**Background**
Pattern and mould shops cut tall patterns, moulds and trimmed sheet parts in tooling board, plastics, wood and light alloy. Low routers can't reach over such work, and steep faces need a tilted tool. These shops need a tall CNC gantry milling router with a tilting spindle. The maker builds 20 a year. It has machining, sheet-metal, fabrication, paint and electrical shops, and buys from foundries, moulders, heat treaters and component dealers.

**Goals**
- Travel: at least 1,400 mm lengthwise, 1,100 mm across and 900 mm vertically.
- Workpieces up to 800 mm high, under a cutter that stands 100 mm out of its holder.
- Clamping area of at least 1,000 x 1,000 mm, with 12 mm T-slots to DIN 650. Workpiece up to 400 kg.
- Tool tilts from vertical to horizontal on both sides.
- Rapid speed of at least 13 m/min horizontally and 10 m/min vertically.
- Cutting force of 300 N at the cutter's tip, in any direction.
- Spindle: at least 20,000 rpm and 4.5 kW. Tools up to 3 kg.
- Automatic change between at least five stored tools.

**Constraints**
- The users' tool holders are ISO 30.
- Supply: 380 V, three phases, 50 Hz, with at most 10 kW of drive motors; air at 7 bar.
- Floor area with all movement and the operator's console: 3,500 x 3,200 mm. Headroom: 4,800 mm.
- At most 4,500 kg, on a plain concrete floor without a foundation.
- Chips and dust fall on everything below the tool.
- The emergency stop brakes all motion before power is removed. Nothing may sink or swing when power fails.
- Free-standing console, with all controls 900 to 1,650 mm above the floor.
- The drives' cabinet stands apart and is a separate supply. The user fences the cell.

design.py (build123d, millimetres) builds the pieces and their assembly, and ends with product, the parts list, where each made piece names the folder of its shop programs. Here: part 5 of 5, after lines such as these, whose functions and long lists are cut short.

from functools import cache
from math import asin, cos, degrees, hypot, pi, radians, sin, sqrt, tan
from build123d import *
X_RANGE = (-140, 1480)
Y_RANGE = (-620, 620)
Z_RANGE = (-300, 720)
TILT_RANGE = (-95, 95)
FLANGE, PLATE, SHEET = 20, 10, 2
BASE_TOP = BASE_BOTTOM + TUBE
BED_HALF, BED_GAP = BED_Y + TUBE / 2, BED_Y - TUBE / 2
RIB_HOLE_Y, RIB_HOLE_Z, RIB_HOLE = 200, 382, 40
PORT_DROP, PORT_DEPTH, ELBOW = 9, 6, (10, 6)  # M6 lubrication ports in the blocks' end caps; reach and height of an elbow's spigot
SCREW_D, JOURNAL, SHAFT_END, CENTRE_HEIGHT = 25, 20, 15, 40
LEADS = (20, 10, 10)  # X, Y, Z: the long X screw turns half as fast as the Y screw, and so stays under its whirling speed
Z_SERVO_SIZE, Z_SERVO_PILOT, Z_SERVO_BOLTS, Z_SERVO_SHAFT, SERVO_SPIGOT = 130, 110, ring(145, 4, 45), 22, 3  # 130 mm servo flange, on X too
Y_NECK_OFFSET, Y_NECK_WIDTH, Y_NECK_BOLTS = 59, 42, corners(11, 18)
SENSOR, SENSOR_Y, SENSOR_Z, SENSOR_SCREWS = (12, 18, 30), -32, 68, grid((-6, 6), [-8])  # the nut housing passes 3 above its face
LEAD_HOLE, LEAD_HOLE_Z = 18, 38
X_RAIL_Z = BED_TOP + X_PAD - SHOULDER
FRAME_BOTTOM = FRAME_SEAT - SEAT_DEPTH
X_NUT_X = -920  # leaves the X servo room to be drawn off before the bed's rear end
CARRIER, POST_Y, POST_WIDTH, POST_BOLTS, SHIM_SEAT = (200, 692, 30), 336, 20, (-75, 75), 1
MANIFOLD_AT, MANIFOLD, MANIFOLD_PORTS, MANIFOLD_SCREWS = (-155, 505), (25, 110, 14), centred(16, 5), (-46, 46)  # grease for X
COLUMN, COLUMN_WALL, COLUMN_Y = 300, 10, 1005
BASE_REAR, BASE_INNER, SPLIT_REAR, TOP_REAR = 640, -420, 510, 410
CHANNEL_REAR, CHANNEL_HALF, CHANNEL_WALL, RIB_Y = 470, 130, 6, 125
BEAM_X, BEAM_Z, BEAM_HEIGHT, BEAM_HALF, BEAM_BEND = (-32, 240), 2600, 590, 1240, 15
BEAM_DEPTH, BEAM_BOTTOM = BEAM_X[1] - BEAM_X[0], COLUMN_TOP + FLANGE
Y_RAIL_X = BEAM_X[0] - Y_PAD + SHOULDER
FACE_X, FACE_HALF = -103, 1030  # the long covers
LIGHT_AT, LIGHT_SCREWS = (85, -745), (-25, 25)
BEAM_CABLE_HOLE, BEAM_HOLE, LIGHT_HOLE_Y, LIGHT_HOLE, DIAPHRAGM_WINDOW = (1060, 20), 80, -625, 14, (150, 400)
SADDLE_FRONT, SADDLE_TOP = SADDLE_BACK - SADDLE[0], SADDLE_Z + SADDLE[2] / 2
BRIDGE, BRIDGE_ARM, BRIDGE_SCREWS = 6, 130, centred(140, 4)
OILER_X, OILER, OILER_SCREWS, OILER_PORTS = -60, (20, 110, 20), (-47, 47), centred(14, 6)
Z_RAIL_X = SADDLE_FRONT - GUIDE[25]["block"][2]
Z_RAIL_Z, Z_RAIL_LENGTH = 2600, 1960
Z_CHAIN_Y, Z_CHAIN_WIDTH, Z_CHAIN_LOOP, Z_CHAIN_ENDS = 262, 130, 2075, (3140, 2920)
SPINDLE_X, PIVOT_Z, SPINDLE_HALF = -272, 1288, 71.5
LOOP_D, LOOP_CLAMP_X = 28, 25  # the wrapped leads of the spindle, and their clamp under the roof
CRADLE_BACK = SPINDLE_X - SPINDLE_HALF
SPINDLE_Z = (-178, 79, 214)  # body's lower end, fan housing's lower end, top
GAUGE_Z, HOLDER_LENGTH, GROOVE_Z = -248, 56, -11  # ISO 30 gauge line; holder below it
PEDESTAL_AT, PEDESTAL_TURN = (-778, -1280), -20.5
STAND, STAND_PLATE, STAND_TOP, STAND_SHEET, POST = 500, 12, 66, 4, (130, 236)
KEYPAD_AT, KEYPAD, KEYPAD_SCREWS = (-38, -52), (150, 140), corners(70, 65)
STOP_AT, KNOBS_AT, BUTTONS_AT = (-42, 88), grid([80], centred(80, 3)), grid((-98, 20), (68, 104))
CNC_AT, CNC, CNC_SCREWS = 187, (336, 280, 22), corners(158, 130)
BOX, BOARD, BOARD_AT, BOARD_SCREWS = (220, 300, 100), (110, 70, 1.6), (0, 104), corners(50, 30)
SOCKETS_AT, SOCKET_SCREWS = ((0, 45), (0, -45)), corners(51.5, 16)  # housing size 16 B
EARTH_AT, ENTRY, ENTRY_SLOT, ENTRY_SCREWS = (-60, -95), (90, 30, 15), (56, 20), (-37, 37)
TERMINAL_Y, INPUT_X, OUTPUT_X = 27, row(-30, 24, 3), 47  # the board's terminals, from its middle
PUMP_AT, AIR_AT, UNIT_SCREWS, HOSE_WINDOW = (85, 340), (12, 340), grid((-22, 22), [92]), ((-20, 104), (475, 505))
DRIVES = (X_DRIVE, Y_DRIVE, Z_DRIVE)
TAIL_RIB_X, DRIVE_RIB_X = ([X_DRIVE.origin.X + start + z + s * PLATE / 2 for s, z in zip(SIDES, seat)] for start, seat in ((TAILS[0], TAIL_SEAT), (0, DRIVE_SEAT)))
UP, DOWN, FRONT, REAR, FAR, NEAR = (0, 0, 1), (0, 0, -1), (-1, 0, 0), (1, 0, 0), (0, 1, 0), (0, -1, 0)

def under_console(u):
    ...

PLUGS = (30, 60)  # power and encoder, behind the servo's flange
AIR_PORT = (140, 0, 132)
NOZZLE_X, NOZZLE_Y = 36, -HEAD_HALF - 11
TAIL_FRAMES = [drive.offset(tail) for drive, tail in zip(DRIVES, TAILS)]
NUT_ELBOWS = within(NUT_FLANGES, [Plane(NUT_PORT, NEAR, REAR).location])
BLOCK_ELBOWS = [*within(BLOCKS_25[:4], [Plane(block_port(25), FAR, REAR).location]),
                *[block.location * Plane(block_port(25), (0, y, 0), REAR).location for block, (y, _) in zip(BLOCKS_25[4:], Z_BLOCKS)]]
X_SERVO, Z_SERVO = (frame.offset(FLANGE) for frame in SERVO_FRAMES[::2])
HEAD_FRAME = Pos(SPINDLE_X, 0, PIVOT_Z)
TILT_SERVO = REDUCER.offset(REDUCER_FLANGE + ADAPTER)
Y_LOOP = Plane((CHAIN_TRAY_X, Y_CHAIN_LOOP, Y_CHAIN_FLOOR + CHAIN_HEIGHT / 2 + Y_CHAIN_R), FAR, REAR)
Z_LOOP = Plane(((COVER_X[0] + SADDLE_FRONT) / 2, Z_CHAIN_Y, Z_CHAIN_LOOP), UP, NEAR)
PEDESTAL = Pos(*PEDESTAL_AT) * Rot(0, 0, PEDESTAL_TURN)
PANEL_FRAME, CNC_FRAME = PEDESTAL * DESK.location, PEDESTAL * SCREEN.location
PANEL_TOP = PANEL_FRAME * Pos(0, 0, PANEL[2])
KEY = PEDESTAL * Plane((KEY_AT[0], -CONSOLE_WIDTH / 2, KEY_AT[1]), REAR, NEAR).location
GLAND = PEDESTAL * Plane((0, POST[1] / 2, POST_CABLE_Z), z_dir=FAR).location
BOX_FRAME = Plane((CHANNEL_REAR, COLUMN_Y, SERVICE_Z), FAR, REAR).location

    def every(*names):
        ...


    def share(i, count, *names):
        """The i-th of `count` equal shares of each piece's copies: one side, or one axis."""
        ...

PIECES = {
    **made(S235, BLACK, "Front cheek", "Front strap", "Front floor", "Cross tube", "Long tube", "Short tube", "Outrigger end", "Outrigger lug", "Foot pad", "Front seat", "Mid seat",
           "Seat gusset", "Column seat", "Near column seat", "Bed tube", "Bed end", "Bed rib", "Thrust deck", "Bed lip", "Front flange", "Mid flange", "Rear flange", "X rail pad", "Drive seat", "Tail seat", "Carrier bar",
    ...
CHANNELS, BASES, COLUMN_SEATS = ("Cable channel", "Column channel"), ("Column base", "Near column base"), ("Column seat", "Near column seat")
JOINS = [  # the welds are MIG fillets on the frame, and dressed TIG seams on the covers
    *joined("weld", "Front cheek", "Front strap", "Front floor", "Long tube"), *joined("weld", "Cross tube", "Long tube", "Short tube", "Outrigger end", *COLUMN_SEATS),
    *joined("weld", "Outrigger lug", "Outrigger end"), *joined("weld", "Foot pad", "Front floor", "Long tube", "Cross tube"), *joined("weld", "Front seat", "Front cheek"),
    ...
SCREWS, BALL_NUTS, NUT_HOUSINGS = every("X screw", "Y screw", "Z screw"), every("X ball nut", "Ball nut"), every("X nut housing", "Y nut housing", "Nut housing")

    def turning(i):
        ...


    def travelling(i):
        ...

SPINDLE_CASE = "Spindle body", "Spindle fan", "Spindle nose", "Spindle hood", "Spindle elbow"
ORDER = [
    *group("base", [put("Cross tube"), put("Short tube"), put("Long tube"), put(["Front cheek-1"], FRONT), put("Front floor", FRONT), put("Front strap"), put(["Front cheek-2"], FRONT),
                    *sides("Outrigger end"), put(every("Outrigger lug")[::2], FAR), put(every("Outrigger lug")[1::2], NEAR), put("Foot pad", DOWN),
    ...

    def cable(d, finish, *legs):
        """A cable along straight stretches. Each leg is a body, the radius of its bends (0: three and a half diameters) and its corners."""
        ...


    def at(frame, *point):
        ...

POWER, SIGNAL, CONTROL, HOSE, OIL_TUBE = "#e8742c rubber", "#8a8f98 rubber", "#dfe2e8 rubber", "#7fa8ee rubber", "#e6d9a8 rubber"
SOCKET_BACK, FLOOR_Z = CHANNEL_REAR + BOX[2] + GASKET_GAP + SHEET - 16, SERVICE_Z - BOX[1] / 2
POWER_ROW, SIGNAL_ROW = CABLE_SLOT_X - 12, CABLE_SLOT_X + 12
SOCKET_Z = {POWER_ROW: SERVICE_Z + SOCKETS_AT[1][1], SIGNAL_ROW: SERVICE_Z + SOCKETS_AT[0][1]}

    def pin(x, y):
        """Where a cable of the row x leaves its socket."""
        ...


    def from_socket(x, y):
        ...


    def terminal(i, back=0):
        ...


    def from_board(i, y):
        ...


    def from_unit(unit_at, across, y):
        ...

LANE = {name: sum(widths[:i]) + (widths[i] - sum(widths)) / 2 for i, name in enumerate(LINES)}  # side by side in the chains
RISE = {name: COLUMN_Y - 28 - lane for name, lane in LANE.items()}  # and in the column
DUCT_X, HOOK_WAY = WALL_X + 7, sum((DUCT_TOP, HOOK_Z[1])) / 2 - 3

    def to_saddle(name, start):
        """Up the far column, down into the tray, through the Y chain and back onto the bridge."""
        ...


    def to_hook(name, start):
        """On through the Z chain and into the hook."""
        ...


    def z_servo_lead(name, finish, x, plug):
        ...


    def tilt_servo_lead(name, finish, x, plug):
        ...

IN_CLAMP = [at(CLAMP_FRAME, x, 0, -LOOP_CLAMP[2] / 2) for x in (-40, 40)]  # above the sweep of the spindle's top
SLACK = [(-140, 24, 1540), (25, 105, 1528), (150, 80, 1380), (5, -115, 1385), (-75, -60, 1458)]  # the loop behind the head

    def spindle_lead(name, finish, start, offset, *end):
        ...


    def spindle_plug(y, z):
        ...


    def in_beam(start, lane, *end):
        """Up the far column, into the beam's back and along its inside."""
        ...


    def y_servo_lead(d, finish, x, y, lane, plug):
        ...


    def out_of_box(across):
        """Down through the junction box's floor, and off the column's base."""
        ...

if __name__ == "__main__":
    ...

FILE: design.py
    def under_bed(across, x, y):
        return [*out_of_box(across), (BASE_REAR + 50 + across, BED_HALF + 100, BASE_TOP + 15), (x, y, BASE_TOP + 15)]

    def x_servo_lead(d, finish, x, across, plug):
        mouth = at(X_SERVO, -13, -Z_SERVO_SIZE / 2 - 9, plug)
        return cable(d, finish, ("frame", 0, pin(x, COLUMN_Y + 4 * across), (CHANNEL_REAR + BOX[2] / 2, *pin(x, COLUMN_Y + 4 * across)[1:]), *under_bed(across, mouth.X, mouth.Y), mouth))

    def console_lead(across, *end):
        return cable(4, SIGNAL, ("frame", 0, at(CNC_FRAME, 23 - CNC[0] / 2, across, -35), at(CNC_FRAME, -CNC[0] / 2 - 15, across, -60), *end))

    def spigot(elbow, out=0):
        return at(elbow, ELBOW[0] + out, 0, ELBOW[1])

    def oil_line(port, y, *end):
        """From the distributor over the bridge's edge, and down the saddle's front."""
        return cable(4, OIL_TUBE, ("saddle", 0, (OILER_X - OILER[0] / 2, port, OILER_Z), (OILER_X - 30, port, OILER_Z), (OIL_X, y, OILER_Z + 8), (OIL_X, y, Vector(end[0]).Z), *end))

    def grease_line(port, *start):
        """Under the table frame to its far rear corner."""
        x, y, z = MANIFOLD_AT[0] - MANIFOLD[0] / 2, MANIFOLD_AT[1] + port, FRAME_BOTTOM - MANIFOLD[2] / 2
        return cable(4, OIL_TUBE, ("table", 0, *start, (Vector(start[-1]).X, y, z), (x, y, z)))

    def from_near_block(elbow):
        return spigot(elbow), spigot(elbow, 20), spigot(elbow, 60) + (30, 0, 0)

    OIL_X, SLOT_Z, BEHIND_COVERS = spigot(BLOCK_ELBOWS[-1]).X, BEAM_Z - Y_NECK_OFFSET, FACE_X + 9
    X_NUT_PORT, Y_NUT_PORT, Z_NUT_PORT = map(spigot, NUT_ELBOWS)
    OIL_POINTS = [(-112, spigot(BLOCK_ELBOWS[6])), (-96, spigot(BLOCK_ELBOWS[7])), (-75, spigot(NUT_ELBOWS[2], 20), Z_NUT_PORT),
                  (75, (BEHIND_COVERS, 75, SLOT_Z), (BEHIND_COVERS, 75, BEAM_Z + 40), (BEHIND_COVERS, Y_NUT_PORT.Y, BEAM_Z + 40), Y_NUT_PORT),
                  (96, spigot(BLOCK_ELBOWS[5])), (112, spigot(BLOCK_ELBOWS[4]))]
    PAST_POST = X_NUT_X + CARRIER[0] / 2 + 20
    GREASE_POINTS = [from_near_block(BLOCK_ELBOWS[3]), [spigot(BLOCK_ELBOWS[2])],
                     [X_NUT_PORT, (X_NUT_PORT.X, POST_Y, X_NUT_PORT.Z), (PAST_POST, POST_Y, X_NUT_PORT.Z), (PAST_POST, POST_Y, spigot(BLOCK_ELBOWS[0]).Z)],
                     from_near_block(BLOCK_ELBOWS[1]), [spigot(BLOCK_ELBOWS[0])]]
    # Each home sensor's lead comes from behind its seat.
    X_HOME, Y_HOME, Z_HOME = ([at(tail, x - CENTRE_HEIGHT, SENSOR_Y, z) for x, z in ((-50, LEAD_HOLE_Z), (SENSOR[0] / 2, LEAD_HOLE_Z), (SENSOR[0] / 2, SENSOR_Z - SENSOR[2] / 2))] for tail in TAIL_FRAMES)
    RIB_WAY, EARTH = (RIB_HOLE_Y, RIB_HOLE_Z - RIB_HOLE / 2 + 5), at(BOX_FRAME, EARTH_AT[0], EARTH_AT[1] + 20, SHEET + 3)
    OILER_Z, LAMP = SADDLE_TOP + BRIDGE + OILER[2] / 2, (LIGHT_AT[0], LIGHT_HOLE_Y, BEAM_BOTTOM - 62)
    # The cabinet is left out: two keyed sockets on the junction box, for power and for signals, take its cables.
    # Rails, all from the cabinet and each behind its own breaker or fuse: 380 V 3-phase 32 A behind the isolator; 220 V 16 A to the X, Y and tilt amplifiers, 380 V 10 A
    # to the Z amplifier and 380 V 16 A to the inverter, all through the contactors of a two-channel safety relay; 24 V DC 5 A for control; 24 V DC 2 A for the brakes;
    # air at 7 bar, at the air unit's inlet. The power socket uses 19 poles, the signal socket about 60.
    #   stop, category 1: the relay's instant contacts order a quick stop of all amplifiers and the inverter, which brake into their resistors (axes 0.1 s, spindle 2 s);
    #   its delayed contacts then drop the brakes' supply and, after 3 s, the contactors
    #   brakes, spring-applied: each has a relay on its amplifier's brake output, in series with the safety relay, so it opens only while the servo holds, and shuts on any alarm
    #   earth: 6 mm2 from the power socket to its own screw on a bare spot of the column; ram, cradle and pedestal by the earth cores of their cables
    #   X servo (5.2 A, 15.6 A peak) and Y servo (4.2 A, 12.6 A peak): an amplifier with braking resistor each, 4 x 1.5 mm2, d7; their encoders: the same amplifiers, d6
    #   Z servo (7.1 A, 21 A peak) and its brake (0.9 A): amplifier with braking resistor, and brake relay, 4 x 1.5 + 2 x 0.75 mm2, d9; its encoder: d6
    #   tilt servo (4.2 A, 12.6 A peak) and its brake (0.4 A): amplifier with braking resistor, and brake relay, 4 x 0.75 + 2 x 0.5 mm2, d7; its encoder: d6
    #   spindle (11 A): 7.5 kW inverter with chopper and braking resistor, 4 x 2.5 mm2 screened, d12; its fan, thermal switch (in the stop chain) and two tool sensors: 24 V and CNC inputs, d6
    #   tool release and nozzle: the air unit's two valves, on CNC outputs, d5; hoses d8 and d6. The purge of the spindle's labyrinth: always on, at 4 bar, d4
    #   oil pump: a CNC output, d5; tubes d4 to the four Z blocks and the Y and Z nuts. Grease: nipples on the Y blocks, and under the table's rear edge for the X blocks and nut
    #   three home sensors: the interface board's opto-isolated inputs, d4; the board to 24 V and the CNC inputs, d6. Until it is homed an axis only creeps; then soft limits hold
    #   work light: 24 V, d5
    #   pedestal: 24 V, the drives' bus, and both channels of the stop button, which open the safety relay, d12; its keys and switches: the CNC unit, d4
    CABLES = [
        cable(5, "#7fb12a rubber", ("frame", 0, (SOCKET_BACK, COLUMN_Y - 36, EARTH.Z + 20), (SOCKET_BACK - 30, COLUMN_Y - 36, EARTH.Z + 20), EARTH + (25, 0, 20), EARTH + (0, 0, 20), EARTH)),  # earth
        x_servo_lead(7, POWER, POWER_ROW, 14, PLUGS[0]), x_servo_lead(6, SIGNAL, SIGNAL_ROW, -14, PLUGS[1]),
        y_servo_lead(7, POWER, POWER_ROW, BEAM_CABLE_HOLE[0] + 18, -16, PLUGS[0]), y_servo_lead(6, SIGNAL, SIGNAL_ROW, BEAM_CABLE_HOLE[0] + 6, 16, PLUGS[1]),
        z_servo_lead("Z power", CONTROL, POWER_ROW, PLUGS[0]), z_servo_lead("Z encoder", CONTROL, SIGNAL_ROW, PLUGS[1]),

        tilt_servo_lead("A power", CONTROL, POWER_ROW, PLUGS[0]), tilt_servo_lead("A encoder", CONTROL, SIGNAL_ROW, PLUGS[1]),
        spindle_lead("spindle", CONTROL, from_socket(POWER_ROW, RISE["spindle"]), (0, -6, 4), *spindle_plug(-16, 8)),
        spindle_lead("spindle signals", CONTROL, from_socket(SIGNAL_ROW, RISE["spindle signals"]), (0, 8, 6), *spindle_plug(16, 8)),
        spindle_lead("release air", HOSE, from_unit(AIR_AT, -14, RISE["release air"]), (0, -3, -7), *[at(HEAD_FRAME, *AIR_PORT) + (0, 0, z) for z in (48, 0)]),
        spindle_lead("purge air", HOSE, from_unit(AIR_AT, -24, RISE["purge air"]), (0, 2, 1), *spindle_plug(18, -12)),
        spindle_lead("nozzle air", HOSE, from_unit(AIR_AT, 0, RISE["nozzle air"]), (0, 8, -5),
                     *[at(HEAD_FRAME, x, NOZZLE_Y, z) for x, z in ((15, 232), (-45, 165), (NOZZLE_X, 55), (NOZZLE_X, 20))]),
        cable(LOOP_D, "#d5e0f7 plastic", ("ram", 84, *IN_CLAMP, *SLACK[:3]), ("cradle", 84, *SLACK[3:])),  # spiral wrap round these five
        cable(4, CONTROL, ("frame", 0, terminal(0), terminal(0, 120), *under_bed(-22, DRIVE_RIB_X[0] - 25, RIB_WAY[0]), (DRIVE_RIB_X[0] - 25, *RIB_WAY), (X_HOME[0].X, *RIB_WAY), X_HOME[0] + (0, 80, 0), *X_HOME)),
        cable(4, CONTROL, in_beam(from_board(1, BEAM_CABLE_HOLE[0] - 6), 6, (sum(BEAM_X) / 2 + 6, Y_HOME[0].Y, Y_HOME[0].Z), *Y_HOME[1:])),
        cable(4, CONTROL, *to_hook("Z home", from_board(2, RISE["Z home"])), ("ram", 0, (DUCT_X, 40, HOOK_WAY + LANE["Z home"]), (Z_HOME[0].X, 40, HOOK_WAY + LANE["Z home"]), *Z_HOME)),
        cable(6, CONTROL, ("frame", 0, *[at(BOX_FRAME, *p) for p in ((OUTPUT_X + 5, BOARD_AT[1], 16), (85, BOARD_AT[1], 16), (85, SOCKETS_AT[0][1], 55), (36, SOCKETS_AT[0][1], 55), (36, SOCKETS_AT[0][1], SOCKET_BACK - CHANNEL_REAR))])),
        cable(5, CONTROL, in_beam(from_socket(SIGNAL_ROW, BEAM_CABLE_HOLE[0] - 18), -6, (*LAMP[:2], BEAM_BOTTOM + 50), LAMP, (LAMP[0], LIGHT_AT[1] + 56, LAMP[2]))),
        *[cable(5, CONTROL, ("frame", 0, *from_socket(SIGNAL_ROW, y)[:2], (SIGNAL_ROW + 50, y, SOCKET_Z[SIGNAL_ROW]), *[(max(p[0], SIGNAL_ROW + 50), *p[1:]) for p in map(tuple, from_unit(spot, 14, y)[::-1])]))
          for spot, y in ((AIR_AT, COLUMN_Y + 26), (PUMP_AT, COLUMN_Y + 70))],
        cable(4, OIL_TUBE, *to_saddle("oil", from_unit(PUMP_AT, -6, RISE["oil"])), ("saddle", 0, (OILER_X, Z_CHAIN_Y + LANE["oil"], OILER_Z), (OILER_X, OILER[1] / 2, OILER_Z))),
        *[oil_line(port, *point) for port, point in zip(OILER_PORTS, OIL_POINTS)],
        *[grease_line(port, *point) for port, point in zip(MANIFOLD_PORTS, GREASE_POINTS)],
        cable(12, "black rubber", ("frame", 0, pin(SIGNAL_ROW, COLUMN_Y), (CHANNEL_REAR + BOX[2] / 2 - 8, *pin(SIGNAL_ROW, COLUMN_Y)[1:]), *out_of_box(0), (BASE_REAR + 50, COLUMN_Y, 6), (BASE_REAR + 50, 600, 6),
                                   (PEDESTAL_AT[0] + 290, PEDESTAL_AT[1] + 380, 6), at(GLAND, 0, 0, 90), at(GLAND, 0, 0, -POST[1] / 2), at(PEDESTAL, 0, 0, under_console(0) + 20),
                                   at(CNC_FRAME, -60, 0, -100), at(CNC_FRAME, -60, 0, -55))),
        *[console_lead(v * 0.8 + u / 8, at(PANEL_TOP, u, v, -75), at(PANEL_TOP, u, v, -depth)) for (u, v), depth in (*[(spot, 40) for spot in (STOP_AT, *KNOBS_AT, *BUTTONS_AT)], (KEYPAD_AT, 12))],
        console_lead(-100, at(KEY, 0, 0, -70), at(KEY, 0, 0, -40)),
    ]

    def joint(name, kind, on, moves, at, axis, limits=None):
        return {"name": name, "type": kind, "on": on, "moves": moves, "at": list(at), "axis": list(axis), **({"range": limits} if limits else {})}

    REDUCTION = 126
    product = {
        "name": "Fixed-portal CNC milling router",
        "yearly": 20,
        "pieces": PIECES,
        "bodies": {
            "frame": ["Bed tube-1"],
            "table": [*travelling(0), *share(0, 2, "Block 25", "Block seals 25", "Block elbow"), *every("Tool holder")[1:], *every(
                "Nut shim", "Carrier bar", "Carrier post", "Carrier screw", "Table frame", "Table bearer", "X block screw", "Post screw", "Table tray", "Chip guard", "Tray screw", "Table", "Table screw",
                "Rack foot", "Rack rib", "Fork bar", "Rack screw", "Tool fork", "Fork screw", "Rack hood", "Hood screw", "Grease manifold", "Manifold screw")],
            "saddle": [*travelling(1), *travelling(2), *share(1, 2, "Block 25", "Block seals 25", "Block elbow"), *every(
                "Saddle", "Block 30", "Block seals 30", "Y block screw", "Z block screw", "Y nut screw", "Z nut screw", "Chain bridge", "Bridge screw", "Y chain screw", "Z anchor screw",
                "Saddle strip", "Strip screw", "Oil distributor", "Distributor screw", "Y moving run", "Z fixed run", "Grease nipple")],
            "ram": ["Stop pin-1", *share(
                2, 3, "Drive seat", "Tail seat", "Drive housing", "Housing screw", "Thrust outer ring", "Bearing cap", "Cap screw", "Buffer", "Tail support", "Tail screw", "Tail outer ring",
                "Buffer spacer", "Home sensor", "Sensor screw"), *share(1, 2, "Servo adapter", "Adapter screw"), *every(
                "Z servo", "Z servo screw", "Cover window guard", "Chain window guard", "Ram tube", "Ram web", "Ram foot", "Z rail pad", "Z rail", "Z rail screw", "Ram cover", "Ram cap", "Ram cover screw", "Duct", "Hook back", "Duct screw", "Hook face", "Hook rim",
                "Hook throat", "Hook screw", "Hook nut", "Ram cover nut", "Z moving run", "Z chain screw", "Head shim", "Head roof", "Head side", "Head wall", "Head tie", "Head bolt", "Head dowel", "Head cover", "Head cover screw", "Reducer case", "Tilt adapter",
                "Reducer screw", "Tilt servo", "Tilt servo screw", "Stop sleeve", "Z rail cap", "Loop clamp", "Loop clamp screw")],
            "cradle": [*every("Stop pin")[1:], *every(
                "Reducer output", "Cradle plate", "Cradle cheek", "Cradle screw", *SPINDLE_CASE, "T-nut", "Spindle screw", "Nozzle block", "Nozzle valve", "Nozzle hose", "Nozzle tip", "Nozzle screw")],
            "spindle": ["Spindle shaft-1", "Tool holder-1"],
            "X screw": turning(0), "Y screw": turning(1), "Z screw": turning(2),
            "tilt rotor": every("Tilt servo rotor", "Input gear", "Gear screw"),
            "Y bend": every("Y chain bend"), "Z bend": every("Z chain bend"),
        },
        "joins": JOINS,
        "joints": [
            joint("X", "slide", "frame", "table", (X_NUT_X, 0, X_RAIL_Z), REAR, X_RANGE),
            joint("Y", "slide", "frame", "saddle", (Y_RAIL_X, 0, BEAM_Z), FAR, Y_RANGE),
            joint("Z", "slide", "saddle", "ram", (Z_RAIL_X, 0, Z_RAIL_Z), UP, Z_RANGE) | {"after": {"X": 600}},  # with the table at the front, the tool rack is under the spindle
            joint("A", "hinge", "ram", "cradle", (CRADLE_BACK - FLANGE, 0, PIVOT_Z), REAR, TILT_RANGE),
            joint("spindle", "hinge", "cradle", "spindle", (SPINDLE_X, 0, PIVOT_Z + SPINDLE_Z[0]), DOWN),
            *[joint(f"{axis} screw", "hinge", on, f"{axis} screw", drive.origin, drive.z_dir) for axis, on, drive in zip("XYZ", ("frame", "frame", "ram"), DRIVES)],
            joint("tilt rotor", "hinge", "ram", "tilt rotor", TILT_SERVO.origin, REAR),
            joint("Y bend", "slide", "frame", "Y bend", Y_LOOP.origin, FAR, [end / 2 for end in Y_RANGE]),
            joint("Z bend", "slide", "saddle", "Z bend", Z_LOOP.origin, UP, [end / 2 for end in Z_RANGE]),
        ],
        "couples": [
            *[{"follows": f"{axis} screw", "drive": axis, "ratio": way * 360 / lead, "between": [screw, nut], "unit": True} for axis, way, lead, screw, nut in zip("XYZ", (-1, 1, 1), LEADS, SCREWS, BALL_NUTS)],
            {"follows": "tilt rotor", "drive": "A", "ratio": REDUCTION, "between": ["Input gear-1", "Reducer output-1"], "unit": True},
            *[{"follows": f"{axis} bend", "drive": axis, "ratio": 0.5, "cable": True} for axis in "YZ"],
        ],
        "stops": [*[{"joint": axis, "at": end, "between": [NUT_HOUSINGS[i], buffer]}
                    for i, (axis, ends) in enumerate(zip("XYZ", (X_RANGE, Y_RANGE[::-1], Z_RANGE[::-1]))) for end, buffer in zip(ends, share(i, 3, "Buffer")[::2])],
                  *[{"joint": "A", "at": end, "between": [pin, "Stop sleeve-1"]} for end, pin in zip(TILT_RANGE[::-1], every("Stop pin")[1:])]],
        # Thrust is torque x 2 pi / lead at 90 %; the reducer passes 80 %; the servos give three times their rating for a moment.
        # The tilt's peak is kept to what its reducer bears.
        "drives": [
            {"joint": "X", "by": ["X servo-1", "X servo rotor-1"], "rated": 1350, "peak": 4050, "speed": 250},
            {"joint": "Y", "by": ["Servo-1", "Servo rotor-1"], "rated": 1350, "peak": 4050, "speed": 250},
            {"joint": "Z", "by": ["Z servo-1", "Z servo rotor-1"], "rated": 5400, "peak": 16200, "speed": 200, "brake": True},
            {"joint": "A", "by": ["Tilt servo-1", "Tilt servo rotor-1"], "rated": 240, "peak": 610, "speed": 140, "brake": True},
            {"joint": "spindle", "by": ["Spindle body-1", "Spindle shaft-1"], "rated": 4.4, "peak": 5.3, "speed": 144000},
        ],
        "tools": [{"on": "Tool holder-1", "at": [SPINDLE_X, 0, PIVOT_Z + GAUGE_Z - HOLDER_LENGTH], "payload_kg": 3}],
        "cables": CABLES,
        "order": ORDER,
        "show": [
            {"move": {"Z": 300, "spindle": 360}, "seconds": 0.8},
            {"move": {"X": 700, "Y": -400, "spindle": 1080}, "seconds": 1.2},
            {"move": {"Z": -200, "A": -45, "spindle": 1800}, "seconds": 1},
            {"move": {"Y": 400, "A": 45, "spindle": 2880}, "seconds": 1.5},
            {"move": {"X": 1100, "Z": 300, "A": 0, "spindle": 3600}, "seconds": 1},
            {"move": {"X": 0, "Y": 0, "spindle": 4320}, "seconds": 1.2},
            {"move": {"Z": 0}, "seconds": 0.6},
        ],
        "tolerances": {"together": [*zip(COLUMN_SEATS, BASES), *[(seat, "Rear flange") for seat in COLUMN_SEATS], ("Lower flange", "Upper flange"), ("Top flange", "Beam foot")]},
        "carries": [{"on": ["Table-1"], "newtons": 4000}],
        "spec": {"grams": 3600000, "volts": 380, "watts": 10000},
    }
